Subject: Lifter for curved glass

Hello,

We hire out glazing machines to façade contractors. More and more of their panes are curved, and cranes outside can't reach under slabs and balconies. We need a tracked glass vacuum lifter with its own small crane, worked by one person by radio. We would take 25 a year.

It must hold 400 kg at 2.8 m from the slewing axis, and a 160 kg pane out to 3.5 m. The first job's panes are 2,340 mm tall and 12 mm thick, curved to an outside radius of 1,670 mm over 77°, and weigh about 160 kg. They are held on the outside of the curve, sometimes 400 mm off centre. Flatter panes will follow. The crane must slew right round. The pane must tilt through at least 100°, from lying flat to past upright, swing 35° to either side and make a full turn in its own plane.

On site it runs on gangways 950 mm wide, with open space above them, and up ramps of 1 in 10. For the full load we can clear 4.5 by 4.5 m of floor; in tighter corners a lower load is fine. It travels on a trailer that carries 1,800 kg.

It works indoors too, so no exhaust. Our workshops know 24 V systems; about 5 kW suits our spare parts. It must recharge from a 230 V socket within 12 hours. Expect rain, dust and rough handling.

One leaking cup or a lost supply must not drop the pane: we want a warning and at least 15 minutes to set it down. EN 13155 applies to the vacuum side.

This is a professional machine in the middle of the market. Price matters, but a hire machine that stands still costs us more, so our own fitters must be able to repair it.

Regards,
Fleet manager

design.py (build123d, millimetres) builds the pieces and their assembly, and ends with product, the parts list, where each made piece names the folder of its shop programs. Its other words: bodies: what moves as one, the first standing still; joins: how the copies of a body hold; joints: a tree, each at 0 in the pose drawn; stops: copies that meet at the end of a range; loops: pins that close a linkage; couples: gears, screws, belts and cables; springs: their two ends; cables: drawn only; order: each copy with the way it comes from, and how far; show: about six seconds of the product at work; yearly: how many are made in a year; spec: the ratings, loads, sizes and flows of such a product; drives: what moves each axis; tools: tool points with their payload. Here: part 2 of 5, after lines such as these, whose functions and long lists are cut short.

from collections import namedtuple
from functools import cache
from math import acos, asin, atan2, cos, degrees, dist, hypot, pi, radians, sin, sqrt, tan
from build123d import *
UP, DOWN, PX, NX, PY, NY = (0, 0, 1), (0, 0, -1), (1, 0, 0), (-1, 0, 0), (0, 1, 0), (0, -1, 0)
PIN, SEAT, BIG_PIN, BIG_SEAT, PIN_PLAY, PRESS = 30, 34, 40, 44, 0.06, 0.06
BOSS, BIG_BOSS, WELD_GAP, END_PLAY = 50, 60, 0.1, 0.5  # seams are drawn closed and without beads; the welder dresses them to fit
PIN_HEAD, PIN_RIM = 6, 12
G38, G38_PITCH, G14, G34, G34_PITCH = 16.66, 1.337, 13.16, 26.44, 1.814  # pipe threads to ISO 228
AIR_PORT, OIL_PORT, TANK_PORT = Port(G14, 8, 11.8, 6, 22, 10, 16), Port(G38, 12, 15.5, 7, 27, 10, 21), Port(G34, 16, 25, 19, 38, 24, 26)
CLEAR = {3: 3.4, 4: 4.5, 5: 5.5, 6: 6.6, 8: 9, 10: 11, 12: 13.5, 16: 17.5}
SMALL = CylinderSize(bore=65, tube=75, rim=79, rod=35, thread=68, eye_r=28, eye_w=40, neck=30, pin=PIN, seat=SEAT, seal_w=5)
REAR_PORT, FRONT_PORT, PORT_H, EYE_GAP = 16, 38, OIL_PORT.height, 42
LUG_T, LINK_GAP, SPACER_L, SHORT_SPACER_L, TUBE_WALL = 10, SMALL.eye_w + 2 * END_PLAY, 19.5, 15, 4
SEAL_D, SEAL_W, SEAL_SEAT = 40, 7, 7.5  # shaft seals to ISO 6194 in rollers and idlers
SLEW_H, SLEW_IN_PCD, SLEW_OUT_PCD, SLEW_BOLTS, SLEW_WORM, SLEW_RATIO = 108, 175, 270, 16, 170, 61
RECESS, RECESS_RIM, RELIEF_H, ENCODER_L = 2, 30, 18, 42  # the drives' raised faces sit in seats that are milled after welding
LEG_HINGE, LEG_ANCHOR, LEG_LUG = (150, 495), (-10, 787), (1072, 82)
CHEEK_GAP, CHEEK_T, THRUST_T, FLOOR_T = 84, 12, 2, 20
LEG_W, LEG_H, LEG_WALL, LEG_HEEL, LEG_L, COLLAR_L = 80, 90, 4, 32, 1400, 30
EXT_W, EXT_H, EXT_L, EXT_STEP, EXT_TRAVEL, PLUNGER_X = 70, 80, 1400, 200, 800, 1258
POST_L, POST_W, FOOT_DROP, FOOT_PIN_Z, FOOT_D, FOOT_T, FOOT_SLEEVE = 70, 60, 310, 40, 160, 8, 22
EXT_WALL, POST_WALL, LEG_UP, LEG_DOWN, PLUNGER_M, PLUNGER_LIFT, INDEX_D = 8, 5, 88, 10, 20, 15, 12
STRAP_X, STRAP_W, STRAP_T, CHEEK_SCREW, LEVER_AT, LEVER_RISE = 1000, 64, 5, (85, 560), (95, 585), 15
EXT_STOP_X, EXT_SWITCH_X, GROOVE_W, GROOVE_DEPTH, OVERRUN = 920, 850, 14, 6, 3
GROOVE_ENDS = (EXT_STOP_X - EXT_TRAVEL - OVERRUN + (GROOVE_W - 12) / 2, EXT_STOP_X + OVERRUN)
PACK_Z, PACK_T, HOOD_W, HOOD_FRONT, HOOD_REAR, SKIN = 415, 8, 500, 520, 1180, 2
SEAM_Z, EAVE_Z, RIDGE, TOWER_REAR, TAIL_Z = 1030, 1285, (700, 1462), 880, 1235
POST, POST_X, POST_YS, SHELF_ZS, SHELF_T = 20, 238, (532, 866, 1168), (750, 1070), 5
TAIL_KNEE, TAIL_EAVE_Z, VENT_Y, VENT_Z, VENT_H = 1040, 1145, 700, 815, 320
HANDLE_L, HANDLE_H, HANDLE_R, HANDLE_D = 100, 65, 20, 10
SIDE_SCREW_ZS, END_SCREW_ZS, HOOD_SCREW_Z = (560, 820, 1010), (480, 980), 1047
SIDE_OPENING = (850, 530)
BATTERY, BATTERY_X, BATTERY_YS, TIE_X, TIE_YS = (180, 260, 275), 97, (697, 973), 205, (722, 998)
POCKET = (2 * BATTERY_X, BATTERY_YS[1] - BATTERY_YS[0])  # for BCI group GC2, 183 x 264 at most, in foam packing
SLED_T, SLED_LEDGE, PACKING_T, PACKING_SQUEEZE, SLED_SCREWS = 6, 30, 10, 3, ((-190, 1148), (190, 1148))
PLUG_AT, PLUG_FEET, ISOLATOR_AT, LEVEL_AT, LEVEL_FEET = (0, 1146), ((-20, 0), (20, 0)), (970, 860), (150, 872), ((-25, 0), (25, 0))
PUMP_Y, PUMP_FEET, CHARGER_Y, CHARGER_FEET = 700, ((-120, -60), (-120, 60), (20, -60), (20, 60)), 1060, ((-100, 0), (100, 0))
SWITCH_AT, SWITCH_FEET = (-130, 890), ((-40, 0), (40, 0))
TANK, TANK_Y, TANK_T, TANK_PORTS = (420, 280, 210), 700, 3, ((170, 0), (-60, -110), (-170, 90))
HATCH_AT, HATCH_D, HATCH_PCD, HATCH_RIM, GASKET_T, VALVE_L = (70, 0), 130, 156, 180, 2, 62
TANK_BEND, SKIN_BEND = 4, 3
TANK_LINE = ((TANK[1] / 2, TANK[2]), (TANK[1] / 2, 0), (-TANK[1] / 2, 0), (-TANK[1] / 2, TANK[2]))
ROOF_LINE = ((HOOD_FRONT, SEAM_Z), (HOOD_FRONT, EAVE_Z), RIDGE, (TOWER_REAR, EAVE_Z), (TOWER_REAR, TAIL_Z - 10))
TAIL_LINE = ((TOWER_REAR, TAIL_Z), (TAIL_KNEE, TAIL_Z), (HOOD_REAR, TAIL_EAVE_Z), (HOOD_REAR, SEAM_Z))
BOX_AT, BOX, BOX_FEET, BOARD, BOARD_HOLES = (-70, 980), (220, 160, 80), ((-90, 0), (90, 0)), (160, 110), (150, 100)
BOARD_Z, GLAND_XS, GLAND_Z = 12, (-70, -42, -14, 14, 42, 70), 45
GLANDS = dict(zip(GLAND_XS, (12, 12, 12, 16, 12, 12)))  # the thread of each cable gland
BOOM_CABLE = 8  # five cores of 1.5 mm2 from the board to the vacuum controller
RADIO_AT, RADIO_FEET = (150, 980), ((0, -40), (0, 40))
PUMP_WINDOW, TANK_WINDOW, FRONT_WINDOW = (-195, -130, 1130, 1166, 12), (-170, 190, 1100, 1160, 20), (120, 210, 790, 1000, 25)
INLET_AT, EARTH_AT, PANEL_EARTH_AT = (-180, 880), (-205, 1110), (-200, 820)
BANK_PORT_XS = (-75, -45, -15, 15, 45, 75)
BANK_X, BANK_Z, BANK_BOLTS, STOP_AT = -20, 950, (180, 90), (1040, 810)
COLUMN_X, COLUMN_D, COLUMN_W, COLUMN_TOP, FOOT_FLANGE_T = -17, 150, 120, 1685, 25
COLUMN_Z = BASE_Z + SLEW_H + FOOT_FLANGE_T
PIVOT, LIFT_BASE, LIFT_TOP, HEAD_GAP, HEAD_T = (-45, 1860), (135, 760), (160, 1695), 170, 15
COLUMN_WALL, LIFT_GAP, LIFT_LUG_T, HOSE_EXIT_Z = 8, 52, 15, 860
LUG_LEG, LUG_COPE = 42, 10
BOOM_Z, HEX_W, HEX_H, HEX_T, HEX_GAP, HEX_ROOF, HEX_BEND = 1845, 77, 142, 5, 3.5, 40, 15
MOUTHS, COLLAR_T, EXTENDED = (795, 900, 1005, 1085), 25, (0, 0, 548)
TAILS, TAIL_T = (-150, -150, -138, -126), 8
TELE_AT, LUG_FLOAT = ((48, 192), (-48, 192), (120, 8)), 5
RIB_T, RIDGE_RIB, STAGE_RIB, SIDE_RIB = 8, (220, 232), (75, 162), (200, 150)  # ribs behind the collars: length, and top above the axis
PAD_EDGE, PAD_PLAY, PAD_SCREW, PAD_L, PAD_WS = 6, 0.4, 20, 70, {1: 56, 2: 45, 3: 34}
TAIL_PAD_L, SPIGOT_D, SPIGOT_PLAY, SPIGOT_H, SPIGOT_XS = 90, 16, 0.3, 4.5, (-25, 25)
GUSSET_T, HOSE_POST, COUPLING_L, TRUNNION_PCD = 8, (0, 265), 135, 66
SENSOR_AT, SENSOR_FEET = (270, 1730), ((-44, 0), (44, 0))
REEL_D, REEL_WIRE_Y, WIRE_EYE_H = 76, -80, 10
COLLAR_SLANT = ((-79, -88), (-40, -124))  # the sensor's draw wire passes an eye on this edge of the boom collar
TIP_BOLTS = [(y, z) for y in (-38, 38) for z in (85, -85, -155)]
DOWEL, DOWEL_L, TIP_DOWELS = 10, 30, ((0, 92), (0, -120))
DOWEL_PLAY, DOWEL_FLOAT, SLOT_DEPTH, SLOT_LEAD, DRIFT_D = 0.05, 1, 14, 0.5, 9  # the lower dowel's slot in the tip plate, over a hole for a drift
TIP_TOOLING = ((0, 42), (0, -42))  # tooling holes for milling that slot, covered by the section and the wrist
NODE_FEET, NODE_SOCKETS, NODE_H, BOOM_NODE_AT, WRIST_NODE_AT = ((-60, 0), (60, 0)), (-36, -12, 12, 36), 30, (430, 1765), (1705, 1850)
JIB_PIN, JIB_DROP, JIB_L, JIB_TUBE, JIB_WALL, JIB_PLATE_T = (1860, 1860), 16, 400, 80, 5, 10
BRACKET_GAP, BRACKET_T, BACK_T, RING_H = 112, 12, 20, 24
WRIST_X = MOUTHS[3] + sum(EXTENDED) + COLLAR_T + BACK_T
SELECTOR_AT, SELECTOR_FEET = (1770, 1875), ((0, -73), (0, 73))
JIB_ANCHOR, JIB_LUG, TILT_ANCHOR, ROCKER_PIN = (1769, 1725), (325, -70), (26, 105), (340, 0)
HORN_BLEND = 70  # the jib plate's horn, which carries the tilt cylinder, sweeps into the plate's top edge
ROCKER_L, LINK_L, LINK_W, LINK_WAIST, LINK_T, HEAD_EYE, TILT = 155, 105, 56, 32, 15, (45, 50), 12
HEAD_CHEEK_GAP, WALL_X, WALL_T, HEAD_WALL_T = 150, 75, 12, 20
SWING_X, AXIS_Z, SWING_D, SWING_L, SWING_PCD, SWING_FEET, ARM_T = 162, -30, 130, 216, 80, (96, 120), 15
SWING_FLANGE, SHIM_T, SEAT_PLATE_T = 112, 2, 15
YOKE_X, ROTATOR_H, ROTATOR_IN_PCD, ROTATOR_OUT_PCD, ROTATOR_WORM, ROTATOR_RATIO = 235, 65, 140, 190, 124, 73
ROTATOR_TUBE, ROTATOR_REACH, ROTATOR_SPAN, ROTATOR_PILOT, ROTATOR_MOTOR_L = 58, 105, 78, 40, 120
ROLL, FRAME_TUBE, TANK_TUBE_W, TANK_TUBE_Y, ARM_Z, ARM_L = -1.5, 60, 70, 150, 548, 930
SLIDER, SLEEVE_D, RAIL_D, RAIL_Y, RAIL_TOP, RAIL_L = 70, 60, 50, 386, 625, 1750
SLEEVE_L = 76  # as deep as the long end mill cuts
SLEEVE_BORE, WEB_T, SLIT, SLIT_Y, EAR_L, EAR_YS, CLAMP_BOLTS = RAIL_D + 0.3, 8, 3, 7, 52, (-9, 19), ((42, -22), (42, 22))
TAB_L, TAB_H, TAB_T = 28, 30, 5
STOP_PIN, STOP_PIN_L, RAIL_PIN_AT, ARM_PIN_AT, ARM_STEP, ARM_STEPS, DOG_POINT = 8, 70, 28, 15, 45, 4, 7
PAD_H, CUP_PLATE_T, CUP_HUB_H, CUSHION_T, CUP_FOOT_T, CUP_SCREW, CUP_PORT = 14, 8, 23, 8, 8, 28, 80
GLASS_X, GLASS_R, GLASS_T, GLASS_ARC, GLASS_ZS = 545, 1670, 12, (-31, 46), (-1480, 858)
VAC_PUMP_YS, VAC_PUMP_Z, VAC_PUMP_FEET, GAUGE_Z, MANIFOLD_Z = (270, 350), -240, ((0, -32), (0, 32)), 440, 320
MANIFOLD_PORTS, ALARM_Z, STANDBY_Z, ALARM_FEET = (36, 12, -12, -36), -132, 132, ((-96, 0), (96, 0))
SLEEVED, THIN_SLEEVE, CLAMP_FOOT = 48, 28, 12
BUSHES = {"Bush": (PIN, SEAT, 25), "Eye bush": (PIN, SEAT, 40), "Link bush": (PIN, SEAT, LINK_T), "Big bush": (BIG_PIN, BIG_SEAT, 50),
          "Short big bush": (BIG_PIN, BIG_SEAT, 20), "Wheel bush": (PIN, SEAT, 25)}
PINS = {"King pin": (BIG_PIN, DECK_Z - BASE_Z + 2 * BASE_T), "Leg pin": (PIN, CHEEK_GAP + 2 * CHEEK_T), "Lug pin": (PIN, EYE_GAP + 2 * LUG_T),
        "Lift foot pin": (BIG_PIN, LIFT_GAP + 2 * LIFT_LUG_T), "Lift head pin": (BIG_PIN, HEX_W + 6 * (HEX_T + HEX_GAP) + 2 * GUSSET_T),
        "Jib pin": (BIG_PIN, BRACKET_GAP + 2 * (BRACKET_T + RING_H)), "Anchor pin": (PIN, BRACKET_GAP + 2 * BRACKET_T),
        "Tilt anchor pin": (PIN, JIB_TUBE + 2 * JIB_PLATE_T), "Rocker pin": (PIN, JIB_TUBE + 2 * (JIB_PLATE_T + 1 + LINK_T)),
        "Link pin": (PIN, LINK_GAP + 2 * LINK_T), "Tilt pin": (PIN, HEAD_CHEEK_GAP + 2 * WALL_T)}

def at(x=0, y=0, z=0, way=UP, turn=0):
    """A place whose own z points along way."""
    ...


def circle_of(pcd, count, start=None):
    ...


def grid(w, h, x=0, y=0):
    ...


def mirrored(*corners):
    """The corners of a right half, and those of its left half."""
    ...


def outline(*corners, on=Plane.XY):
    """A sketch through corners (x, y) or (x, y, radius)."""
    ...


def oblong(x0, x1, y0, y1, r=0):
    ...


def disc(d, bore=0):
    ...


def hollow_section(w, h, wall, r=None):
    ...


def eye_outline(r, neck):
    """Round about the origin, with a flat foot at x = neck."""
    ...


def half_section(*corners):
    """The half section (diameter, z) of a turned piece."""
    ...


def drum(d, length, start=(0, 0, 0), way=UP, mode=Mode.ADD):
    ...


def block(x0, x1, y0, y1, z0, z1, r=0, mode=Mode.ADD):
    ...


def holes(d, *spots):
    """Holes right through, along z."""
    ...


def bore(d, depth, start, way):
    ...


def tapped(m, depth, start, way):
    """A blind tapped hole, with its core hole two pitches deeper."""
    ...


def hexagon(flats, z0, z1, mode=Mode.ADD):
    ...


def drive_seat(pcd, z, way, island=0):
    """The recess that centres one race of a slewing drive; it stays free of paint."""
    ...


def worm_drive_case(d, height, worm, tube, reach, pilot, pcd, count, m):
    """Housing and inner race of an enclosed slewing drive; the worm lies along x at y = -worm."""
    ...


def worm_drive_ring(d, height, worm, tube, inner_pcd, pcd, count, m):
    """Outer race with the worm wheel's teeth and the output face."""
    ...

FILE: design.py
@cache
def make_leg_strap(top):
    """Doubles a flange of the leg tube from behind the cylinder's lugs to the collar."""
    with BuildPart() as part:
        end, half = LEG_L - COLLAR_L, STRAP_W / 2
        extrude(outline((STRAP_X, -half, 24), (end, -half), (end, half), (STRAP_X, half, 24)), STRAP_T)
        if top:
            holes(PLUNGER_M + 1, (PLUNGER_X, 0))
    return part.part


@cache
def make_leg_collar():
    with BuildPart() as part:
        extrude(hollow_section(LEG_W + 10, LEG_H + 10, 5, 13), COLLAR_L)
    return part.part


@cache
def make_leg_lug():
    with BuildPart() as part:
        low = LEG_H / 2 + STRAP_T - LEG_LUG[1]
        extrude(outline((-45, low), (160, low), (160, low + 5), (-24, 38, 26)), LUG_T)
        holes(PIN, (0, 0))
    return part.part


@cache
def make_plunger_body():
    with BuildPart() as part:
        drum(PLUNGER_M, FLOOR_T, way=DOWN)
        hexagon(22, 0, 8)
        drum(18, 22)
        holes(INDEX_D + 0.1, (0, 0))
    return part.part


@cache
def make_plunger_pin():
    with BuildPart() as part:
        tip = -FLOOR_T - PLUNGER_LIFT
        revolve(half_section((0, tip), (INDEX_D - 2, tip), (INDEX_D, tip + 1), (INDEX_D, 22), (18, 22), (18, 38),
                             (32, 42), (32, 48), (26, 51), (0, 51)), Axis.Z)
    return part.part


@cache
def make_leg_extension():
    """z as on the leg tube, when pushed right in."""
    with BuildPart() as part:
        extrude(Pos(0, 0, LEG_L + POST_L - EXT_L) * hollow_section(EXT_W, EXT_H, EXT_WALL), EXT_L)
        for out in range(0, EXT_TRAVEL + 1, EXT_STEP):
            bore(INDEX_D + 1, 10, (0, EXT_H / 2, PLUNGER_X - out), NY)
        with BuildSketch(Plane.YZ.offset(EXT_W / 2)), Locations((0, sum(GROOVE_ENDS) / 2)):
            SlotCenterToCenter(GROOVE_ENDS[1] - GROOVE_ENDS[0], GROOVE_W, rotation=90)  # for the pull-out stop's bolt
        extrude(amount=-GROOVE_DEPTH, mode=Mode.SUBTRACT)
    return part.part


@cache
def make_leg_cap():
    with BuildPart() as part:
        extrude(oblong(1 - EXT_W / 2, EXT_W / 2 - 1, 1 - EXT_H / 2, EXT_H / 2 - 1, 2 * EXT_WALL - 1), 4)
    return part.part


@cache
def make_leg_post():
    """z = 0 at the foot bolt."""
    with BuildPart() as part:
        extrude(Pos(0, 0, -22) * hollow_section(POST_L, POST_W, POST_WALL), FOOT_DROP - EXT_H / 2 + 22)
        bore(FOOT_SLEEVE + 0.5, POST_W, (0, -POST_W / 2, 0), PY)
    return part.part


@cache
def make_foot_sleeve():
    with BuildPart() as part:
        extrude(disc(FOOT_SLEEVE, FOOT_SLEEVE - 5), POST_W + 2)
    return part.part


@cache
def make_foot_plate():
    with BuildPart() as part:
        extrude(disc(FOOT_D), FOOT_T)
    return part.part


@cache
def make_foot_lug():
    with BuildPart() as part:
        extrude(outline((-48, FOOT_T - FOOT_PIN_Z), (48, FOOT_T - FOOT_PIN_Z), (0, 42, 22)), FOOT_T)
        holes(16.5, (0, 0))
    return part.part


# ---------------------------------------------------------------- power pack and hood

def folded(t, r, *corners):
    """The section of a bent sheet: its outer face runs through the corners, turning right, with inside radius r."""
    points = [Vector(*c) for c in corners]
    inward = [(b - a).normalized().cross(Vector(UP)) for a, b in zip(points, points[1:])]
    mitres = [inward[0], *[(m + n) / (1 + m.dot(n)) for m, n in zip(inward, inward[1:])], inward[-1]]
    inner = [tuple(p + m * t)[:2] for p, m in zip(points, mitres)]
    return outline(corners[0], *[(*c, r + t) for c in corners[1:-1]], corners[-1], inner[-1], *[(*c, r) for c in inner[-2:0:-1]], inner[0])


@cache
def make_rack_post():
    with BuildPart() as part:
        extrude(oblong(-POST / 2, POST / 2, -POST / 2, POST / 2), SHELF_ZS[1] - SHELF_T - PACK_Z)
        for z in (*SIDE_SCREW_ZS, HOOD_SCREW_Z):
            bore(6, POST, (-POST / 2, 0, z - PACK_Z), PX)
        for z in END_SCREW_ZS:
            bore(6, POST, (0, -POST / 2, z - PACK_Z), PY)
    return part.part


def shifted(spots, x, y):
    return [(x + u, y + v) for u, v in spots]


@cache
def make_pump_shelf():
    with BuildPart() as part:
        half = POST_X - POST / 2
        extrude(oblong(-half, half, HOOD_FRONT + 4, HOOD_REAR - 4, 3), SHELF_T)
        holes(CLEAR[8], *shifted(PUMP_FEET, 0, PUMP_Y))
        holes(CLEAR[6], *shifted(CHARGER_FEET, 0, CHARGER_Y), *shifted(SWITCH_FEET, *SWITCH_AT))
        extrude(oblong(*PUMP_WINDOW), SHELF_T, mode=Mode.SUBTRACT)
    return part.part


@cache
def make_tank_shelf():
    with BuildPart() as part:
        half = HOOD_W / 2 - SKIN - 2
        extrude(oblong(-half, half, HOOD_FRONT + 4, HOOD_REAR - 4, 3), SHELF_T)
        holes(60, *shifted(TANK_PORTS, 0, TANK_Y))
        holes(CLEAR[6], *shifted(BOX_FEET, *BOX_AT), *shifted(RADIO_FEET, *RADIO_AT), *shifted(LEVEL_FEET, *LEVEL_AT))
        extrude(oblong(*TANK_WINDOW), SHELF_T, mode=Mode.SUBTRACT)
    return part.part


@cache
def make_battery():
    with BuildPart() as part:
        w, length, h = BATTERY
        block(-w / 2, w / 2, -length / 2, length / 2, 0, h, 8)
        for y in (-100, 100):
            drum(18, 16, (0, y, h))
        for y in (-50, 0, 50):
            drum(28, 6, (0, y, h))
    return part.part


@cache
def make_battery_clamp():
    with BuildPart() as part:
        block(-POST / 2, POST / 2, -POST / 2, POST / 2, -TIE_X - 15, TIE_X + 15)
        for z in (-TIE_X, TIE_X):
            bore(CLEAR[10], POST, (0, -POST / 2, z), PY)
    return part.part


def battery_bay(more=0):
    x, y = POCKET[0] + more, POCKET[1] / 2 + more
    return oblong(-x, x, BATTERY_YS[0] - y, BATTERY_YS[1] + y, 8 + more)


def battery_windows(w, length):
    return [oblong(x - w / 2, x + w / 2, y - length / 2, y + length / 2, 8) for x in (-BATTERY_X, BATTERY_X) for y in BATTERY_YS]


@cache
def make_battery_tray(t, ledge=0):
    """The sled, on whose ledges the batteries stand, or the frame that is welded on it."""
    with BuildPart() as part:
        extrude(oblong(-TIE_X - 17, TIE_X + 17, BATTERY_YS[0] - POCKET[1] / 2 - 10, HOOD_REAR - 8, 10), t)
        for window in battery_windows(POCKET[0] - 2 * ledge, POCKET[1] - 2 * ledge) if ledge else [battery_bay()]:
            extrude(window, t, mode=Mode.SUBTRACT)
        holes(CLEAR[10], *[(x, y) for x in (-TIE_X, TIE_X) for y in TIE_YS])
        holes(6, *shifted(PLUG_FEET, *PLUG_AT))
        holes(CLEAR[10], *SLED_SCREWS)
    return part.part


@cache
def make_battery_packing():
    """Squeezed between batteries and frame, it keeps them apart and gives way to their scatter in size."""
    with BuildPart() as part:
        extrude(battery_bay(PACKING_SQUEEZE), PACKING_T)
        for window in battery_windows(*BATTERY[:2]):
            extrude(window, PACKING_T, mode=Mode.SUBTRACT)
    return part.part


@cache
def make_battery_plug():
    """Socket and plug, mated along x."""
    with BuildPart() as part:
        block(-30, 70, -22, 22, 0, 25, 4)
        block(-75, -30, -19, 19, 2, 23, 4)
        holes(CLEAR[6], *PLUG_FEET)
    return part.part


@cache
def make_isolator():
    """Behind the panel at z < 0; its neck and key reach through."""
    with BuildPart() as part:
        block(-34, 34, -28, 28, -45, 0, 8)
        drum(22, 14)
        block(-9, 9, -3, 3, 14, 36, 2)
        for x in (-18, 18):
            drum(10, 18, (x, 0, -45), DOWN)
    return part.part


@cache
def make_level_sensor():
    with BuildPart() as part:
        block(-35, 35, -18, 18, 0, 28, 4)
        for x, y in LEVEL_FEET:
            bore(6, 12, (x, y, 0), UP)
    return part.part


@cache
def make_threaded_rod(m, length):
    with BuildPart() as part:
        drum(m, length, way=DOWN)
    return part.part


@cache
def make_power_unit():
    with BuildPart() as part:
        block(-140, 40, -75, 75, 0, 30, 6)
        drum(165, 270, (-200, 0, 105), PX)
        drum(120, 45, (70, 0, 105), PX)
        block(115, 205, -42, 42, 55, 155, 14)
        drum(26, 12, (170, 0, 155))
        drum(22, 12, (170, -42, 105), NY)
        for x in (-170, -130):
            drum(12, 25, (x, 0, 180))
        for x, y in PUMP_FEET:
            bore(8, 18, (x, y, 0), UP)
    return part.part


@cache
def make_charger():
    with BuildPart() as part:
        block(-125, 125, -70, 70, 0, 60, 6)
        for y in range(-60, 61, 20):
            block(-115, 115, y - 2, y + 2, 60, 78)
        for x, y in CHARGER_FEET:
            bore(6, 12, (x, y, 0), UP)
    return part.part


@cache
def make_contactor():
    with BuildPart() as part:
        block(-55, 55, -28, 28, 0, 45, 4)
        drum(48, 75)
        for x in (-40, 40):
            drum(10, 18, (x, 0, 45))
        drum(6, 12, (40, -19, 45))
        for x, y in SWITCH_FEET:
            bore(6, 12, (x, y, 0), UP)
    return part.part


@cache
def make_tank_tub():
    """x along the carrier, y up, z across."""
    with BuildPart() as part:
        extrude(Pos(0, 0, -TANK[0] / 2) * folded(TANK_T, TANK_BEND, *TANK_LINE), TANK[0])
        for across, along in TANK_PORTS:
            bore(TANK_PORT.hole, TANK_T, (along, 0, across), PY)
    return part.part


@cache
def make_tank_end():
    with BuildPart() as part:
        _, d, h = TANK
        extrude(outline((-d / 2, 0, 7), (d / 2, 0, 7), (d / 2, h), (-d / 2, h)), TANK_T)
    return part.part


@cache
def make_tank_lid():
    with BuildPart() as part:
        w, d, _ = TANK
        extrude(oblong(-w / 2 - TANK_T, w / 2 + TANK_T, -d / 2, d / 2, 2), SHELF_T)
        holes(30, (-100, 0))
        holes(HATCH_D, HATCH_AT)
        holes(6, *shifted(circle_of(HATCH_PCD, 6), *HATCH_AT))
    return part.part


@cache
def make_tank_hatch(t, opening=0):
    """The clean-out cover, and its gasket."""
    with BuildPart() as part:
        extrude(disc(HATCH_RIM, opening), t)
        holes(CLEAR[6], *circle_of(HATCH_PCD, 6))
    return part.part


@cache
def make_tank_valve(strainer):
    with BuildPart() as part:
        drum(G34, TANK_PORT.stud, way=DOWN)
        hexagon(32, 0, 38)
        drum(20, VALVE_L)
        drum(10, 24, (0, 0, 24), PY)
        block(-3, 3, 24, 30, 4, 44, 2)
        if strainer:
            drum(18.5, 85, way=DOWN)
        holes(17, (0, 0))
    return part.part


@cache
def make_return_filter():
    with BuildPart() as part:
        drum(G34, TANK_PORT.stud, way=DOWN)
        hexagon(32, 0, 8)
        drum(48, 90, (0, 0, 8))
        drum(22, 34, (0, 0, 24), PX)
    return part.part


@cache
def make_filler():
    with BuildPart() as part:
        revolve(half_section((0, -90), (26, -90), (26, -8), (30, -8), (30, 0), (44, 0), (44, 12), (70, 12), (70, 45), (60, 50), (0, 50)), Axis.Z)
    return part.part


@cache
def make_control_box():
    with BuildPart() as part:
        w, d, h = BOX
        block(-w / 2, w / 2, -d / 2, d / 2, 0, h, 8)
        block(3 - w / 2, w / 2 - 3, 3 - d / 2, d / 2 - 3, 3, h, 5, Mode.SUBTRACT)
        for x, y in grid(w - 16, d - 16):
            drum(14, h, (x, y, 0))
            bore(4, 14, (x, y, h), DOWN)
        for x, y in grid(*BOARD_HOLES):
            drum(7, BOARD_Z, (x, y, 0))
            bore(3, 8, (x, y, BOARD_Z), DOWN)
        for x, y in BOX_FEET:
            drum(14, 15, (x, y, 0))
            bore(6, 12, (x, y, 0), UP)
        for x, m in GLANDS.items():
            bore(m, 3, (x, d / 2, GLAND_Z), NY)
    return part.part


@cache
def make_control_lid():
    with BuildPart() as part:
        w, d, _ = BOX
        block(-w / 2, w / 2, -d / 2, d / 2, 0, 4, 8)
        holes(CLEAR[4], *grid(w - 16, d - 16))
    return part.part


@cache
def make_cable_gland(m):
    flats, neck, cap, top, cable = {12: (15, 12, 16.8, 22, 6), 16: (19, 15.2, 21.3, 25, BOOM_CABLE)}[m]
    with BuildPart() as part:
        drum(m, 8, way=DOWN)
        hexagon(flats, 0, 3.5)
        revolve(half_section((0, 3.5), (neck, 3.5), (neck, 5.5), (cap, 5.5), (cap, top - 6), (neck, top), (0, top)), Axis.Z)
        holes(cable + 0.5, (0, 0))
    return part.part


@cache
def make_control_board():
    with BuildPart() as part:
        extrude(oblong(-BOARD[0] / 2, BOARD[0] / 2, -BOARD[1] / 2, BOARD[1] / 2), 1.6)
        holes(3.2, *grid(*BOARD_HOLES))
    return part.part


@cache
def make_receiver():
    with BuildPart() as part:
        block(-55, 55, -75, 75, 0, 60, 10)
        drum(8, 60, (35, -55, 60))
        for x, y in RADIO_FEET:
            bore(6, 12, (x, y, 0), UP)
    return part.part


@cache
def make_side_panel(switch_at):
    with BuildPart() as part:
        edge, low = SIDE_OPENING
        extrude(outline((HOOD_FRONT + SKIN, low), (edge, low, 10), (edge, 305, 10), (HOOD_REAR - SKIN, 385, 10), (HOOD_REAR - SKIN, SEAM_Z - 2),
                        (HOOD_FRONT + SKIN, SEAM_Z - 2)), SKIN)
        with BuildSketch():
            with Locations((VENT_Y, VENT_Z)), GridLocations(24, 0, 11, 1):
                SlotOverall(VENT_H - 20, 10, rotation=90)
        extrude(amount=SKIN, mode=Mode.SUBTRACT)
        holes(CLEAR[6], *[(y, z) for y in POST_YS for z in SIDE_SCREW_ZS])
        holes(22.5, switch_at)
    return part.part


@cache
def make_vent_frame():
    with BuildPart() as part:
        extrude(oblong(-152, 152, -VENT_H / 2 - 16, VENT_H / 2 + 16, 6), 5)
        extrude(oblong(-136, 136, -VENT_H / 2, VENT_H / 2, 4), 5, mode=Mode.SUBTRACT)
    return part.part


@cache
def make_end_panel(front):
    with BuildPart() as part:
        t = 2 * SKIN if front else SKIN
        extrude(oblong(-HOOD_W / 2, HOOD_W / 2, PACK_Z - PACK_T + 2, SEAM_Z - 2, 2), t)
        holes(CLEAR[6], *[(x, z) for x in (-POST_X, POST_X) for z in END_SCREW_ZS])
        if front:
            holes(CLEAR[8], *grid(*BANK_BOLTS, BANK_X, BANK_Z))
            extrude(oblong(*FRONT_WINDOW), t, mode=Mode.SUBTRACT)
        else:
            holes(22.5, INLET_AT)
    return part.part


@cache
def make_hood_side():
    with BuildPart() as part:
        extrude(outline((HOOD_FRONT, SEAM_Z), (HOOD_REAR, SEAM_Z), (HOOD_REAR, TAIL_EAVE_Z, 5), (TAIL_KNEE, TAIL_Z, 5), (TOWER_REAR, TAIL_Z, 2),
                        (TOWER_REAR, EAVE_Z, 5), (*RIDGE, 5), (HOOD_FRONT, EAVE_Z, 5)), SKIN)
        holes(CLEAR[6], *[(y, HOOD_SCREW_Z) for y in POST_YS])
    return part.part


@cache
def make_hood_roof():
    with BuildPart() as part:
        extrude(folded(SKIN, SKIN_BEND, *ROOF_LINE), HOOD_W - 2 * SKIN)
    return part.part

@cache
def make_hood_tail():
    with BuildPart() as part:
        extrude(folded(SKIN, SKIN_BEND, *TAIL_LINE), HOOD_W - 2 * SKIN)
    return part.part


@cache
def make_hood_handle():
    with BuildPart() as part:
        with BuildLine(Plane.XZ):
            FilletPolyline((0, 0), (0, HANDLE_H), (HANDLE_L, HANDLE_H), (HANDLE_L, 0), radius=HANDLE_R)
        with BuildSketch():
            Circle(HANDLE_D / 2)
        sweep()
    return part.part


@cache
def make_mains_inlet():
    with BuildPart() as part:
        revolve(half_section((0, -30), (22, -30), (22, 0), (38, 0), (38, 14), (34, 16), (0, 16)), Axis.Z)
    return part.part


@cache
def make_earth_stud():
    with BuildPart() as part:
        drum(14, 3)
        hexagon(10, 3, 10)
        drum(6, 14)
    return part.part


@cache
def make_edge_trim(window, t):
    """A rubber channel on the edge of a window (x0, x1, y0, y1, r) in a sheet from z = 0 to t."""
    x0, x1, y0, y1, r = window
    with BuildPart() as part:
        block(x0, x1, y0, y1, 0, t, r)
        for z in (-1.5, t):
            block(x0 - 3, x1 + 3, y0 - 3, y1 + 3, z, z + 1.5, r + 3)
        block(x0 + 2, x1 - 2, y0 + 2, y1 - 2, -1.5, t + 1.5, r - 2, Mode.SUBTRACT)
    return part.part


@cache
def make_valve_bank():
    """Bolted on at z = 0; y is up."""
    with BuildPart() as part:
        block(-105, 105, -55, 55, 0, 80, 3)
        for x in BANK_PORT_XS:
            block(x - 14, x + 14, -60, 60, 4, 92, 3)
            drum(26, 36, (x, 60, 62), PY)
            for z in (25, 65):
                drum(18, 12, (x, -60, z), NY)
        for y in (-25, 25):
            drum(22, 12, (105, y, 45), PX)
        for x in (37, 98):
            drum(12, 70, (x, 55, 24), PY)
            drum(54, 26, (x, 145, 14))
        for x, y in grid(*BANK_BOLTS):
            bore(8, 18, (x, y, 0), UP)
    return part.part


@cache
def make_stop_button():
    with BuildPart() as part:
        revolve(half_section((0, -45), (22, -45), (22, 0), (60, 0), (60, 2), (28, 2), (28, 16), (56, 18), (56, 26), (36, 33), (0, 34)), Axis.Z)
    return part.part


# ---------------------------------------------------------------- column

@cache
def make_column_foot():
    with BuildPart() as part:
        extrude(disc(310), FOOT_FLANGE_T)
        holes(90, (0, 0))
        holes(CLEAR[16], *circle_of(SLEW_OUT_PCD, SLEW_BOLTS))
        holes(CLEAR[6], *grid(110, 80, COLUMN_X))  # drain the column
        drive_seat(SLEW_OUT_PCD, 0, UP, SLEW_IN_PCD + RECESS_RIM)
    return part.part


@cache
def make_column_tube():
    with BuildPart() as part:
        extrude(hollow_section(COLUMN_D, COLUMN_W, COLUMN_WALL), COLUMN_TOP - COLUMN_Z)
        bore(50, 16, (0, -COLUMN_W / 2, HOSE_EXIT_Z - COLUMN_Z), PY)
    return part.part


@cache
def make_grommet():
    with BuildPart() as part:
        t = COLUMN_WALL
        revolve(half_section((46, -1.5), (56, -1.5), (56, 0), (50, 0), (50, t), (56, t), (56, t + 1.5), (46, t + 1.5)), Axis.Z)
    return part.part


@cache
def make_hose_clamp(d):  # its hinge and closing screw are left off
    """Stands on z = 0; the hose runs along x."""
    with BuildPart() as part:
        axis = (-10, 0, d / 2 + CLAMP_FOOT)
        block(-10, 10, -10, 10, 0, CLAMP_FOOT)
        drum(d + 8, 20, axis, PX)
        bore(d + 0.5, 20, axis, PX)
    return part.part


@cache
def make_column_cap():
    with BuildPart() as part:
        extrude(oblong(4 - COLUMN_D / 2, COLUMN_D / 2 - 4, 4 - COLUMN_W / 2, COLUMN_W / 2 - 4, 12), 8)
    return part.part


@cache
def make_column_packer():
    with BuildPart() as part:
        extrude(oblong(-76, 26, COLUMN_TOP - 110, COLUMN_TOP - 6, 6), (HEAD_GAP - COLUMN_W) / 2)
    return part.part


@cache
def make_column_cheek():
    with BuildPart() as part:
        x, z = PIVOT
        extrude(outline((-92, COLUMN_TOP - 65, 8), (45, COLUMN_TOP - 65, 8), (45, z + 100, 70), (x - 65, z + 100, 70), (x - 65, z - 60, 60)), HEAD_T)
        holes(BIG_PIN, PIVOT)
        holes(8, *shifted(circle_of(TRUNNION_PCD, 4), x, z))
    return part.part


@cache
def make_trunnion():
    with BuildPart() as part:
        d, end = BIG_PIN - PIN_PLAY, -HEAD_T - 20
        revolve(half_section((0, end), (d - 2, end), (d, end + 1), (d, 0), (88, 0), (88, 7), (86, 8), (0, 8)), Axis.Z)
        holes(CLEAR[8], *circle_of(TRUNNION_PCD, 4))
    return part.part


@cache
def make_lift_lug():
    """Stands on the column's foot, which takes the cylinder's thrust; the cut corner clears the tube's weld."""
    with BuildPart() as part:
        back, foot = COLUMN_X + COLUMN_D / 2 - LIFT_BASE[0], COLUMN_Z - LIFT_BASE[1]
        leg = ((back, foot + LUG_COPE), (back + LUG_COPE, foot), (back + LUG_LEG, foot), (back + LUG_LEG, -55, 36))
        extrude(outline(*leg, (42, -48, 36), (42, 37, 36), (-48, 37, 12), (-60, 140), (back, 140)), LIFT_LUG_T)
        holes(BIG_PIN, (0, 0))
    return part.part


# ---------------------------------------------------------------- boom

def hex_size(stage, more=0.0):
    """Half width, shoulder height and ridge height of a boom section (0 is the outermost), grown by more."""
    grown = (3 - stage) * (HEX_T + HEX_GAP) + more
    half, ridge = HEX_W / 2 + grown, HEX_H / 2 + grown / cos(radians(HEX_ROOF))
    return half, ridge - half * tan(radians(HEX_ROOF)), ridge


def pad_places(stage):
    """In the section's plane, one place on each slanted outer face: y points out of that face."""
    ridge = hex_size(stage)[2]
    along = PAD_EDGE + PAD_WS[stage] / 2
    return [Rot(0, 0, turn) * Pos(0, ridge) * Rot(0, 0, -side * HEX_ROOF) * Pos(side * along, 0) for turn in (0, 180) for side in (1, -1)]


def boom_half_line(stage):
    """The outer face of half a section; the square edges of two halves leave a vee for the weld."""
    half, shoulder, ridge = hex_size(stage)
    edge = HEX_T * sin(radians(HEX_ROOF)) + 0.02
    lip = ridge - edge * tan(radians(HEX_ROOF))
    return (edge, lip), (half, shoulder), (half, -shoulder), (edge, -lip)


@cache
def make_boom_half(stage):
    with BuildPart() as part:
        extrude(folded(HEX_T, HEX_BEND, *boom_half_line(stage)), MOUTHS[stage] - TAILS[stage])
        for place in pad_places(stage) if stage else ():
            if place.position.X > 0:
                for x in SPIGOT_XS:
                    bore(SPIGOT_D, HEX_T, place.position + (0, 0, TAIL_PAD_L / 2 + x), -place.y_axis.direction)
    return part.part


def hex_outline(stage, more, radius):
    half, shoulder, ridge = hex_size(stage, more)
    return outline(*mirrored((0, -ridge, 2), (half, -shoulder, radius), (half, shoulder, radius), (0, ridge, 2)))


@cache
def make_tail_plate(stage):
    """Welded into a stage's end, it keeps the section in shape under the tail pads."""
    with BuildPart() as part:
        extrude(hex_outline(stage, -HEX_T - WELD_GAP / 2, HEX_BEND), TAIL_T)
        holes(30, (0, 0))
    return part.part


@cache
def make_collar_rib(size, foot):
    """x runs back from the collar, y up from the boom's axis."""
    length, top = size
    with BuildPart() as part:
        extrude(outline((0, foot), (length, foot), (length, foot + 20, 4), (15, top, 4), (0, top)), RIB_T)
    return part.part


def ridge_top(stage):
    return boom_half_line(stage)[0][1]


@cache
def make_tip_rib():
    """Lies over the side cylinder's lugs: x runs back from the tip plate, y in toward the section."""
    with BuildPart() as part:
        length, out, inward = SMALL.neck + SMALL.eye_r + 2, EYE_GAP / 2 + LUG_T + 4, TELE_AT[2][0] - HEX_W / 2
        extrude(outline((0, -out), (length, -out, 20), (length, inward, 4), (0, inward)), RIB_T)
    return part.part


@cache
def make_boom_collar(stage):
    """Of the boom's high-strength plate: its ears take the cylinders' thrust."""
    with BuildPart() as part:
        shape = (((79, 110, 20), (100, 140, 20), (100, 244, 45), (-4, 244, 45), (-4, 150, 15), (-79, 95, 15),
                  *mirrored(*[(y, z, 10) for y, z in COLLAR_SLANT])),
                 ((-36, -114, 10), (36, -114, 10), (74, -80, 10), (74, 110, 20), (88, 140, 20), (88, 230, 10), (10, 244, 20), (-100, 244, 45),
                  (-100, 140, 20), (-74, 100, 20), (-74, -80, 10)),
                 ((-32, -104, 10), (32, -104, 10), (90, -46, 20), (172, -46, 45), (172, 62, 45), (90, 72, 20), (28, 150, 20), (28, 292, 24),
                  (-28, 292, 24), (-28, 232, 8), (-88, 232, 10), (-88, 60, 20), (-72, 20, 20), (-72, -72, 10)))[stage]
        extrude(outline(*shape), COLLAR_T)
        extrude(hex_outline(stage, WELD_GAP / 2, HEX_BEND + HEX_T), COLLAR_T, mode=Mode.SUBTRACT)
        holes(SMALL.thread + 0.5, TELE_AT[stage])
        holes(6, *[(place * Pos(0, PAD_SCREW)).position for place in pad_places(stage + 1)])
        if stage == 2:
            holes(22.5, HOSE_POST)
    return part.part


@cache
def make_hose_coupling():
    with BuildPart() as part:
        drum(22, 40, way=DOWN)
        hexagon(30, 0, 12)
        drum(26, COUPLING_L)
        hexagon(30, 60, 80)
        drum(26, 40, (0, 0, 35), NX)
    return part.part


@cache
def make_wear_pad(stage):
    """x along the boom from the collar's face, z out of the inner section's face. Pads cover that face's width and run greased."""
    with BuildPart() as part:
        half = PAD_WS[stage] / 2
        block(-PAD_L, 8, -half, half, PAD_PLAY, HEX_GAP)
        block(0, 8, -half, half, HEX_GAP, PAD_SCREW + 9)
        bore(CLEAR[6], 8, (0, 0, PAD_SCREW), PX)
    return part.part


@cache
def make_tail_pad(stage):
    """Two spigots hold it in the stage's wall."""
    with BuildPart() as part:
        block(-TAIL_PAD_L / 2, TAIL_PAD_L / 2, -PAD_WS[stage] / 2, PAD_WS[stage] / 2, PAD_PLAY - HEX_GAP, 0, 4)
        for x in SPIGOT_XS:
            drum(SPIGOT_D - SPIGOT_PLAY, SPIGOT_H, (x, 0, 0))
    return part.part


@cache
def make_boom_gusset():
    with BuildPart() as part:
        x, z = LIFT_TOP
        extrude(outline((75, BOOM_Z - 15, 6), (640, BOOM_Z - 15, 6), (640, BOOM_Z - 70, 6), (x + 75, z - 42, 30), (x - 42, z - 42, 40),
             (75, z + 70, 30)), GUSSET_T)
        holes(BIG_BOSS, LIFT_TOP)
        holes(6, *shifted(SENSOR_FEET, *SENSOR_AT), *shifted(NODE_FEET, *BOOM_NODE_AT))
    return part.part


@cache
def make_boom_belly():
    with BuildPart() as part:
        half = hex_size(0)[0]
        extrude(oblong(0, 230, -half, half), 6)
    return part.part


@cache
def make_boom_sensor():
    with BuildPart() as part:
        block(-52, 52, -12, 12, 0, 6, 4)
        drum(REEL_D, 50)
        holes(CLEAR[6], *SENSOR_FEET)
    return part.part


@cache
def make_wire_eye():
    """Stands on z = 0; the wire runs along x."""
    with BuildPart() as part:
        drum(10, WIRE_EYE_H / 2)
        with Locations(at(z=WIRE_EYE_H, way=PX)):
            Torus(4.5, 1.5)
    return part.part


@cache
def make_bus_node():
    with BuildPart() as part:
        block(-68, 68, -12, 12, 0, 6, 4)
        block(-50, 50, -20, 20, 0, NODE_H - 8, 4)
        for x in NODE_SOCKETS:
            drum(16, NODE_H, (x, 0, 0))
        holes(CLEAR[6], *NODE_FEET)
    return part.part


def dowel_slot():
    """At the lower dowel, pointing at the upper one."""
    with BuildSketch() as sketch:
        with Locations(TIP_DOWELS[1]):
            SlotCenterToCenter(2 * DOWEL_FLOAT, DOWEL + DOWEL_PLAY, rotation=90)
    return sketch.sketch


@cache
def make_tip_plate():
    """The upper ISO 2338 dowel places the wrist in a reamed hole; the lower one lies in a slot and only sets it upright."""
    with BuildPart() as part:
        extrude(outline((-72, -182, 10), (72, -182, 10), (72, -70, 20), (158, -32, 6), (158, 54, 4), (72, 70, 15), (72, 110, 10), (-72, 110, 10)),
             COLLAR_T)
        holes(CLEAR[16], *TIP_BOLTS)
        holes(DOWEL, TIP_DOWELS[0])
        holes(DRIFT_D, TIP_DOWELS[1])
        holes(CLEAR[6], *TIP_TOOLING)
        holes(30, (0, 0))
        extrude(Pos(0, 0, COLLAR_T) * dowel_slot(), -SLOT_DEPTH, mode=Mode.SUBTRACT)
        chamfer(part.edges(Select.LAST).group_by(Axis.Z)[-1], SLOT_LEAD)
    return part.part


# ---------------------------------------------------------------- wrist

@cache
def make_wrist_back():
    with BuildPart() as part:
        extrude(oblong(-78, 78, -190, 145, 8), BACK_T)
        holes(16, *TIP_BOLTS)
        holes(DOWEL, *TIP_DOWELS)
    return part.part


@cache
def make_wrist_cheek():
    with BuildPart() as part:
        x, z = JIB_PIN
        extrude(outline((WRIST_X, z - 198), (x + 70, z - 198, 12), (x + 70, z - 160, 12), (x + 20, z - 110, 25), (x + 66, z - 40, 40),
                        (x + 66, z + 30, 30), (x + 20, z + 68, 30), (x - 40, z + 72, 15), (x - 60, z + 122, 12), (WRIST_X, z + 122)), BRACKET_T)
        holes(BIG_PIN, JIB_PIN)
        holes(PIN, JIB_ANCHOR)
        holes(THIN_SLEEVE + 12, SELECTOR_AT)
        holes(8, *shifted(SELECTOR_FEET, *SELECTOR_AT))
        holes(6, *shifted([spot[::-1] for spot in NODE_FEET], *WRIST_NODE_AT))
    return part.part


@cache
def make_pivot_ring():
    with BuildPart() as part:
        revolve(half_section((BIG_PIN, 0), (108, 0), (108, 9), (104, 11), (68, 11), (68, RING_H - 1), (66, RING_H), (BIG_PIN + 2, RING_H),
                             (BIG_PIN, RING_H - 1)), Axis.Z)
    return part.part


@cache
def make_selector():
    with BuildPart() as part:
        block(-24, 24, -85, 85, 0, 34, 3)
        for x in (-12, 12):
            drum(19, 375, (x, 125, 20), NY)
            for y in (-250, -190, -130, 100):
                drum(23, 25, (x, y, 20), PY)
        for y in (-45, 0, 45):
            drum(36, 34, (0, y, 34))
        for y in (25, 50):
            drum(18, 8, (-24, y, 20), NX)
        holes(CLEAR[8], *SELECTOR_FEET)
    return part.part


@cache
def make_jib_tube():
    with BuildPart() as part:
        extrude(Pos(0, 0, 40) * hollow_section(JIB_TUBE, JIB_TUBE, JIB_WALL), JIB_L - 70)
        bore(PIN + 5, JIB_TUBE, (-JIB_TUBE / 2, 0, ROCKER_PIN[0]), PX)
    return part.part


@cache
def make_jib_plate():
    with BuildPart() as part:
        x, z = TILT_ANCHOR
        extrude(outline((-46, -46, 42), (70, -46, 20), (110, -34, 20), (JIB_L + 34, -34, 32), (JIB_L + 34, 34, 32), (x + 45, 34, HORN_BLEND),
                        (x + 32, z + 30, 27), (x - 25, z + 30, 27), (-46, 30, 40)), JIB_PLATE_T)
        holes(BIG_BOSS, (0, 0))
        holes(BOSS, (JIB_L, 0))
        holes(PIN, TILT_ANCHOR, ROCKER_PIN)
    return part.part


@cache
def make_rocker():
    """Bowed, to pass round the tilt boss."""
    with BuildPart() as part:
        with BuildSketch():
            SlotArc(Edge.make_three_point_arc((0, 0), (ROCKER_L / 2, 35), (ROCKER_L, 0)), LINK_W)
        extrude(amount=LINK_T, dir=UP)
        holes(SEAT, (0, 0), (ROCKER_L, 0))
    return part.part


@cache
def make_tilt_link():
    """Waisted, to clear the head wall with the head tilted up."""
    with BuildPart() as part:
        with BuildSketch() as sketch:
            with Locations((0, 0), (LINK_L, 0)):
                Circle(LINK_W / 2)
            Rectangle(LINK_L, LINK_WAIST, align=(Align.MIN, Align.CENTER))
            fillet([v for v in sketch.vertices() if abs(v.Y) > 1], 12)
        extrude(amount=LINK_T, dir=UP)
        holes(SEAT, (0, 0), (LINK_L, 0))
    return part.part


@cache
def make_head_cheek():
    with BuildPart() as part:
        extrude(outline((-36, 20, 30), (-36, -25, 30), (0, -140, 25), (85, -205, 20), (150, -190, 15), (150, 100, 15), (115, 118, 15), (38, 92, 25)),
             WALL_T)
        holes(PIN, (0, 0))
        holes(PIN + PIN_RIM + 3, HEAD_EYE)  # lets the link pin through
    return part.part


@cache
def make_head_wall():
    with BuildPart() as part:
        extrude(oblong(-HEAD_CHEEK_GAP / 2, HEAD_CHEEK_GAP / 2, -120, 85), HEAD_WALL_T)
        extrude(oblong(-33, 33, -140, -68, 4), HEAD_WALL_T, mode=Mode.SUBTRACT)  # clears the jib lugs with the head tilted down
        holes(CLEAR[12], *grid(*SWING_FEET, 0, AXIS_Z))
    return part.part


@cache
def make_swing_housing():
    with BuildPart() as part:
        back = WALL_X + HEAD_WALL_T - SWING_X
        drum(SWING_D, SWING_L - 20.2, (0, 0, 10.1 - SWING_L / 2))
        block(back, back + 20, -62, 62, -80, 80)
        block(back, -30, -35, 35, -80, 80)
        holes(100.1, (0, 0))
        for y, z in grid(*SWING_FEET):
            bore(12, 20, (back, y, z), PX)
    return part.part


@cache
def make_swing_shaft():
    with BuildPart() as part:
        end, d = SWING_L / 2, SWING_FLANGE
        revolve(half_section((0, -end), (d, -end), (d, 10 - end), (100, 10 - end), (100, end - 10), (d, end - 10), (d, end), (0, end)), Axis.Z)
        for z, way in ((end, DOWN), (-end, UP)):
            for x, y in circle_of(SWING_PCD, 6):
                bore(12, 24, (x, y, z), way)
            for x, y in circle_of(SWING_PCD, 2, 0):
                bore(DOWEL, 16, (x, y, z), way)
    return part.part


@cache
def make_yoke_arm():
    with BuildPart() as part:
        extrude(eye_outline(SWING_FLANGE / 2, YOKE_X - SWING_X), ARM_T)
        holes(CLEAR[12], *circle_of(SWING_PCD, 6))
        holes(DOWEL, *circle_of(SWING_PCD, 2, 0))
    return part.part


@cache
def make_yoke_shim():
    """Chosen to suit: it fills the play that the welded yoke needs to pass over the actuator."""
    with BuildPart() as part:
        extrude(disc(SWING_FLANGE, 40), SHIM_T)
        holes(CLEAR[12], *circle_of(SWING_PCD, 6))
        holes(DOWEL + 1, *circle_of(SWING_PCD, 2, 0))
    return part.part


@cache
def make_yoke_plate():
    with BuildPart() as part:
        extrude(outline(*mirrored((75, -135, 15), (115, -70, 30), (115, 130, 30), (80, 235, 15))), SEAT_PLATE_T)
        holes(70, (0, 0))
        holes(CLEAR[12], *circle_of(ROTATOR_IN_PCD, 8))
        holes(CLEAR[6], *grid(160, 160))  # hold it down for milling
        drive_seat(ROTATOR_IN_PCD, SEAT_PLATE_T, DOWN)
    return part.part


@cache
def make_rotator_case():
    with BuildPart() as part:
        add(worm_drive_case(240, ROTATOR_H, ROTATOR_WORM, ROTATOR_TUBE, ROTATOR_REACH, ROTATOR_PILOT, ROTATOR_IN_PCD, 8, 12))
        block(ROTATOR_REACH - 14, ROTATOR_REACH, -ROTATOR_WORM - 48, -ROTATOR_WORM - 22, 18, 42)
        block(ROTATOR_REACH - 14, ROTATOR_REACH, -ROTATOR_WORM + 22, -ROTATOR_WORM + 48, 18, 42)
        for y in (-ROTATOR_SPAN / 2, ROTATOR_SPAN / 2):
            bore(8, 14, (ROTATOR_REACH, y - ROTATOR_WORM, ROTATOR_TUBE / 2 + 1), NX)
    return part.part


@cache
def make_rotator_ring():
    return worm_drive_ring(230, ROTATOR_H, ROTATOR_WORM, ROTATOR_TUBE, ROTATOR_IN_PCD, ROTATOR_OUT_PCD, 8, 12)


# ---------------------------------------------------------------- vacuum frame

@cache
def make_frame_hub():
    with BuildPart() as part:
        extrude(oblong(-TANK_TUBE_Y - 15, TANK_TUBE_Y + 15, -150, 150, 20), SEAT_PLATE_T)
        holes(90, (0, 0))
        holes(CLEAR[12], *circle_of(ROTATOR_OUT_PCD, 8))
        holes(6, *shifted(ALARM_FEET, 0, ALARM_Z), *shifted(ALARM_FEET, 0, STANDBY_Z))
        drive_seat(ROTATOR_OUT_PCD, 0, UP)
    return part.part


@cache
def make_vacuum_tank():
    with BuildPart() as part:
        half = ARM_Z - FRAME_TUBE / 2
        extrude(Pos(0, 0, -half) * hollow_section(FRAME_TUBE, TANK_TUBE_W, TUBE_WALL), 2 * half)
        for z in (GAUGE_Z, MANIFOLD_Z):
            bore(AIR_PORT.hole, 8, (-FRAME_TUBE / 2, 0, z), PX)
    return part.part


@cache
def make_frame_arm():
    with BuildPart() as part:
        extrude(hollow_section(FRAME_TUBE, FRAME_TUBE, TUBE_WALL), ARM_L)
        for side in (-1, 1):
            bore(STOP_PIN, FRAME_TUBE, (0, -FRAME_TUBE / 2, ARM_L / 2 + side * (ARM_L / 2 - ARM_PIN_AT)), PY)
            for k in range(ARM_STEPS):
                bore(DOG_POINT + 0.5, 8, (-FRAME_TUBE / 2, 0, ARM_L / 2 + side * (RAIL_Y - k * ARM_STEP)), PX)
    return part.part


@cache
def make_slider():
    with BuildPart() as part:
        extrude(Pos(0, 0, -55) * hollow_section(SLIDER, SLIDER, 4.5), 110)
        bore(CLEAR[10], 8, (-SLIDER / 2, 0, 0), PX)
    return part.part


def clamp_outline():
    with BuildSketch() as sketch:
        Circle(SLEEVE_D / 2)
        with Locations((0, EAR_YS[0])):
            Rectangle(EAR_L, EAR_YS[1] - EAR_YS[0], align=Align.MIN)
        fillet([v for v in sketch.vertices() if 0 < v.X < EAR_L - 1], 12)
    return sketch.sketch


@cache
def make_rail_sleeve():
    """A slit collar, whose ears two bolts draw together."""
    with BuildPart() as part:
        extrude(clamp_outline(), SLEEVE_L / 2, both=True)
        bore(SLEEVE_BORE, SLEEVE_L, (0, 0, SLEEVE_L / 2), DOWN)
        block(0, SLEEVE_D, SLIT_Y, SLIT_Y + SLIT, -SLEEVE_L, SLEEVE_L, mode=Mode.SUBTRACT)
        for x, z in CLAMP_BOLTS:
            bore(CLEAR[8], EAR_YS[1] - SLIT_Y, (x, EAR_YS[1], z), NY)
            bore(8, SLIT_Y - EAR_YS[0], (x, SLIT_Y, z), NY)
    return part.part


@cache
def make_hose_tab():
    """The vacuum hoses are tied to it."""
    with BuildPart() as part:
        extrude(outline((0, -TAB_H / 2), (TAB_L, -TAB_H / 2, 4), (TAB_L, TAB_H / 2, 4), (0, TAB_H / 2)), TAB_T)
    return part.part


@cache
def make_clamp_lever():
    with BuildPart() as part:
        drum(10, 20, way=DOWN)
        drum(DOG_POINT, 26, way=DOWN)
        drum(22, 22)
        drum(9, 90, (0, 0, 13), PX)
        with Locations((98, 0, 13)):
            Sphere(15)
    return part.part


@cache
def make_rail():
    with BuildPart() as part:
        extrude(disc(RAIL_D, RAIL_D - 10), RAIL_L)
        for z in (RAIL_PIN_AT, RAIL_L - RAIL_PIN_AT):
            bore(STOP_PIN, RAIL_D, (0, -RAIL_D / 2, z), PY)
    return part.part


@cache
def make_rail_plug():
    with BuildPart() as part:
        revolve(half_section((0, 0), (RAIL_D - 14, 0), (RAIL_D - 14, -14), (RAIL_D - 12, -14), (RAIL_D - 9, -12), (RAIL_D - 9, -3),
                             (RAIL_D - 11, -2), (RAIL_D - 11, 0), (RAIL_D, 0), (RAIL_D - 4, 3), (0, 3)), Axis.Z)
    return part.part


@cache
def make_cup_web(length):
    with BuildPart() as part:
        extrude(oblong(0, length, -SLEEVE_L / 2, SLEEVE_L / 2), WEB_T)
        holes(18, (length - 26, 0))
    return part.part


@cache
def make_cup_disc(t):
    """The bracket's foot, and the rubber cushion on which the cup can align itself."""
    with BuildPart() as part:
        extrude(disc(90), t)
        holes(CLEAR[10], (-CUP_SCREW, 0), (CUP_SCREW, 0))
    return part.part


@cache
def make_cup_plate(d):
    with BuildPart() as part:
        rim = d - 20
        revolve(half_section((0, 0), (rim, 0), (rim, CUP_PLATE_T), (100, CUP_PLATE_T), (92, CUP_HUB_H), (0, CUP_HUB_H)), Axis.Z)
        holes(G14, (0, -CUP_PORT))
        for x in (-CUP_SCREW, CUP_SCREW):
            tapped(8, 15, (x, 0, CUP_HUB_H), DOWN)
    return part.part


@cache
def make_cup_pad(d):
    """z = 0 on the glass; the lip is drawn as it lies on the curved pane."""
    with BuildPart() as part:
        rim, top = d - 20, PAD_H + CUP_PLATE_T
        revolve(half_section((0, 2), (d - 40, 2), (d - 12, -11), (d, -11), (d, 2), (rim + 10, top + 3), (rim - 6, top + 3), (rim - 6, top),
                             (rim, top), (rim, PAD_H), (0, PAD_H)), Axis.Z)
        bore(2 * GLASS_R, 2 * d, (0, -d, -GLASS_R), PY)
        holes(14, (0, -CUP_PORT))
    return part.part


@cache
def make_pump_bracket():
    with BuildPart() as part:
        extrude(oblong(TANK_TUBE_Y - 15, VAC_PUMP_YS[1] + 38, -55, 55, 8), 5)
        holes(CLEAR[6], *[spot for y in VAC_PUMP_YS for spot in shifted(VAC_PUMP_FEET, y, 0)])
    return part.part


@cache
def make_vacuum_pump():
    with BuildPart() as part:
        block(-34, 34, -46, 46, 0, 62, 12)
        block(-26, 26, -25, 42, 62, 98, 8)
        drum(48, 105, (0, -25, 86), NY)
        drum(22, 12, (0, -130, 86), NY)
        for x, y in VAC_PUMP_FEET:
            bore(6, 12, (x, y, 0), UP)
    return part.part


@cache
def make_vacuum_gauge():
    with BuildPart() as part:
        drum(G14, 8, way=DOWN)
        hexagon(17, 0, 8)
        drum(63, 24, (0, 0, 8))
    return part.part


@cache
def make_hub_box(sounder):
    """The vacuum controller with its sounder and lamp, and its stand-by battery."""
    with BuildPart() as part:
        block(-105, 105, -10, 10, 0, 3, 4)
        block(-85, 85, -25, 25, 0, 70, 5)
        if sounder:
            for x in (-30, 30):
                drum(30, 90, (x, 0, 0))
        holes(CLEAR[6], *ALARM_FEET)
    return part.part


@cache
def make_manifold():
    """The pump's tail leads straight to the tank. The valve opens the seven couplings to the tank or to the air, and stays so without power."""
    with BuildPart() as part:
        drum(G14, 8, way=DOWN)
        block(-14, 14, -50, 50, 0, 24, 3)
        for y in MANIFOLD_PORTS:
            drum(16, 26, (0, y, 13), PX)
            drum(10 if y == MANIFOLD_PORTS[-1] else 16, 26, (0, y, 13), NX)
        drum(22, 28, (0, 50, 12), PY)
    return part.part


@cache
def make_pane():
    with BuildPart() as part:
        first, last = GLASS_ARC
        revolve(Rot(0, 0, 180 - last) * (Plane.XZ * oblong(GLASS_R - GLASS_T, GLASS_R, *GLASS_ZS)), Axis.Z, last - first)
    return part.part


# ---------------------------------------------------------------- how it goes together

PLACES, BODIES, GROUPS, RAMS, CLAMPS, NODES, ENCODERS, LEG_FRAMES = {}, {"carrier": []}, [], {}, {}, {}, {}, {}
JOINS, JOINTS, STOPS, LOOPS, COUPLES, SPRINGS, DRIVES, CABLES = [], [], [], [], [], [], [], []


def point(frame, x=0, y=0, z=0):
    return [round(v, 3) for v in (frame * Pos(x, y, z)).position]


def heading(frame, way):
    return [round(v, 6) for v in (frame * Pos(*way)).position - frame.position]

class Bench:
    """A sub-assembly: its copies are placed in one frame, in the order in which they are fitted."""

    def __init__(self, name, frame, body):
        GROUPS.append(name)
        self.name, self.frame, self.body, self.steps = f"{name} {GROUPS.count(name)}", frame, body, []

    def copy(self, piece, place, body=None):
        PLACES.setdefault(piece, []).append(self.frame * place)
        name = f"{piece}-{len(PLACES[piece])}"
        BODIES.setdefault(body or self.body, []).append(name)
        return name

    def step(self, names, way, travel):
        if isinstance(way, str):  # rubber rings are folded or stretched into place and the endless belts levered on
            self.steps.append({"put": names, "in_place": way})
        elif isinstance(way, list):
            self.steps.append({"put": names, "path": [heading(self.frame, move) for move in way]})
        else:
            self.steps.append({"put": names, "from": heading(self.frame, way), "travel": travel} if self.steps else {"put": names})

    def put(self, piece, place, way=None, travel=150, body=None, **joins):
        """Fits one copy; without a way it comes in along its own z."""
        name = self.copy(piece, place, body)
        self.step([name], way or tuple(heading(place, UP)), travel)
        for kind, others in joins.items():
            JOINS.extend([name, other, kind] for other in ([others] if isinstance(others, str) else others))
        return name

    def screws(self, piece, face, spots, way=None, travel=60, body=None):
        return [self.put(piece, face * Pos(*spot), way, travel, body) for spot in spots]

    def unit(self, way, travel, *parts):
        names = [self.copy(*part) for part in parts]
        self.step(names, way, travel)
        return names

    def add(self, other, way=UP, travel=400):
        self.steps.append({"group": other.name, "steps": other.steps})
        self.step(["@" + other.name], way, travel)

    def pin(self, piece, middle, body=None, spanner=False):
        """A headed pin with its end washer and screw; the washer lies on the +z side of middle."""
        d, grip = PINS[piece]
        self.put(piece, middle * at(z=-grip / 2, way=DOWN), travel=grip + 15, body=body)
        washer, screw, t = ("Flat washer", "Pin bolt", 3) if spanner else ("Pin washer" if d == PIN else "Big pin washer", "Pin screw", PIN_HEAD)
        self.put(washer, middle * at(z=grip / 2 + END_PLAY), travel=20, body=body)
        self.put(screw, middle * at(z=grip / 2 + END_PLAY + t), travel=25, body=body)

    def bushes(self, piece, middle, width, seat):
        """A bush pressed into each end of a boss."""
        for way in (UP, DOWN):
            self.put(piece, middle * at(way=way) * Pos(0, 0, width / 2 - BUSHES[piece][2]), travel=60, press=seat)

    def wheel_bearing(self, middle, width, seat):
        """Two bronze bushes, packed with grease between two shaft seals."""
        self.bushes("Wheel bush", middle, width - 2 * SEAL_SEAT, seat)
        for way in (UP, DOWN):
            self.put("Shaft seal", middle * at(way=way) * Pos(0, 0, width / 2 - SEAL_SEAT), travel=20, press=seat)


def joint(name, kind, on, moves, place, span=None, **more):
    """A joint along or about the z of place."""
    JOINTS.append({"name": name, "type": kind, "on": on, "moves": moves, "at": point(place), "axis": heading(place, UP),
                   **({"range": [round(v, 2) for v in span]} if span else {}), **more})


def stops(name, span, pairs):
    STOPS.extend({"joint": name, "at": round(end, 2), "between": list(meet)} for end, meet in zip(span, pairs))


def drive(name, by, rated, peak, speed):
    # only the tracks have a brake proper; cylinders and swing hold by their valves, slew and rotator by their worms
    DRIVES.append({"joint": name, "by": list(by), "rated": rated, "peak": peak, "speed": speed, "brake": True})


def crossing(xz, y=0, way=NY):
    """A place across a link at (x, z); turning about NY lifts the link."""
    return at(xz[0], y, xz[1], way)


def pair(gap, t, xz=(0, 0), y=0, turn=0):
    """The places of two like plates, drawn in the link's plane, with a gap between them."""
    return [at(xz[0], y + offset, xz[1], NY, turn) for offset in (gap / 2 + t, -gap / 2)]


def link_frame(xz, drop):
    return Pos(xz[0], 0, xz[1]) * Rot(0, drop, 0)


def in_plane(frame, xz):
    spot = (frame * Pos(xz[0], 0, xz[1])).position
    return spot.X, spot.Z


def swung_to(spot, pivot, angle):
    return in_plane(link_frame(pivot, -angle), (spot[0] - pivot[0], spot[1] - pivot[1]))


def aimed(a, b):
    return link_frame(a, -degrees(atan2(b[1] - a[1], b[0] - a[0])))
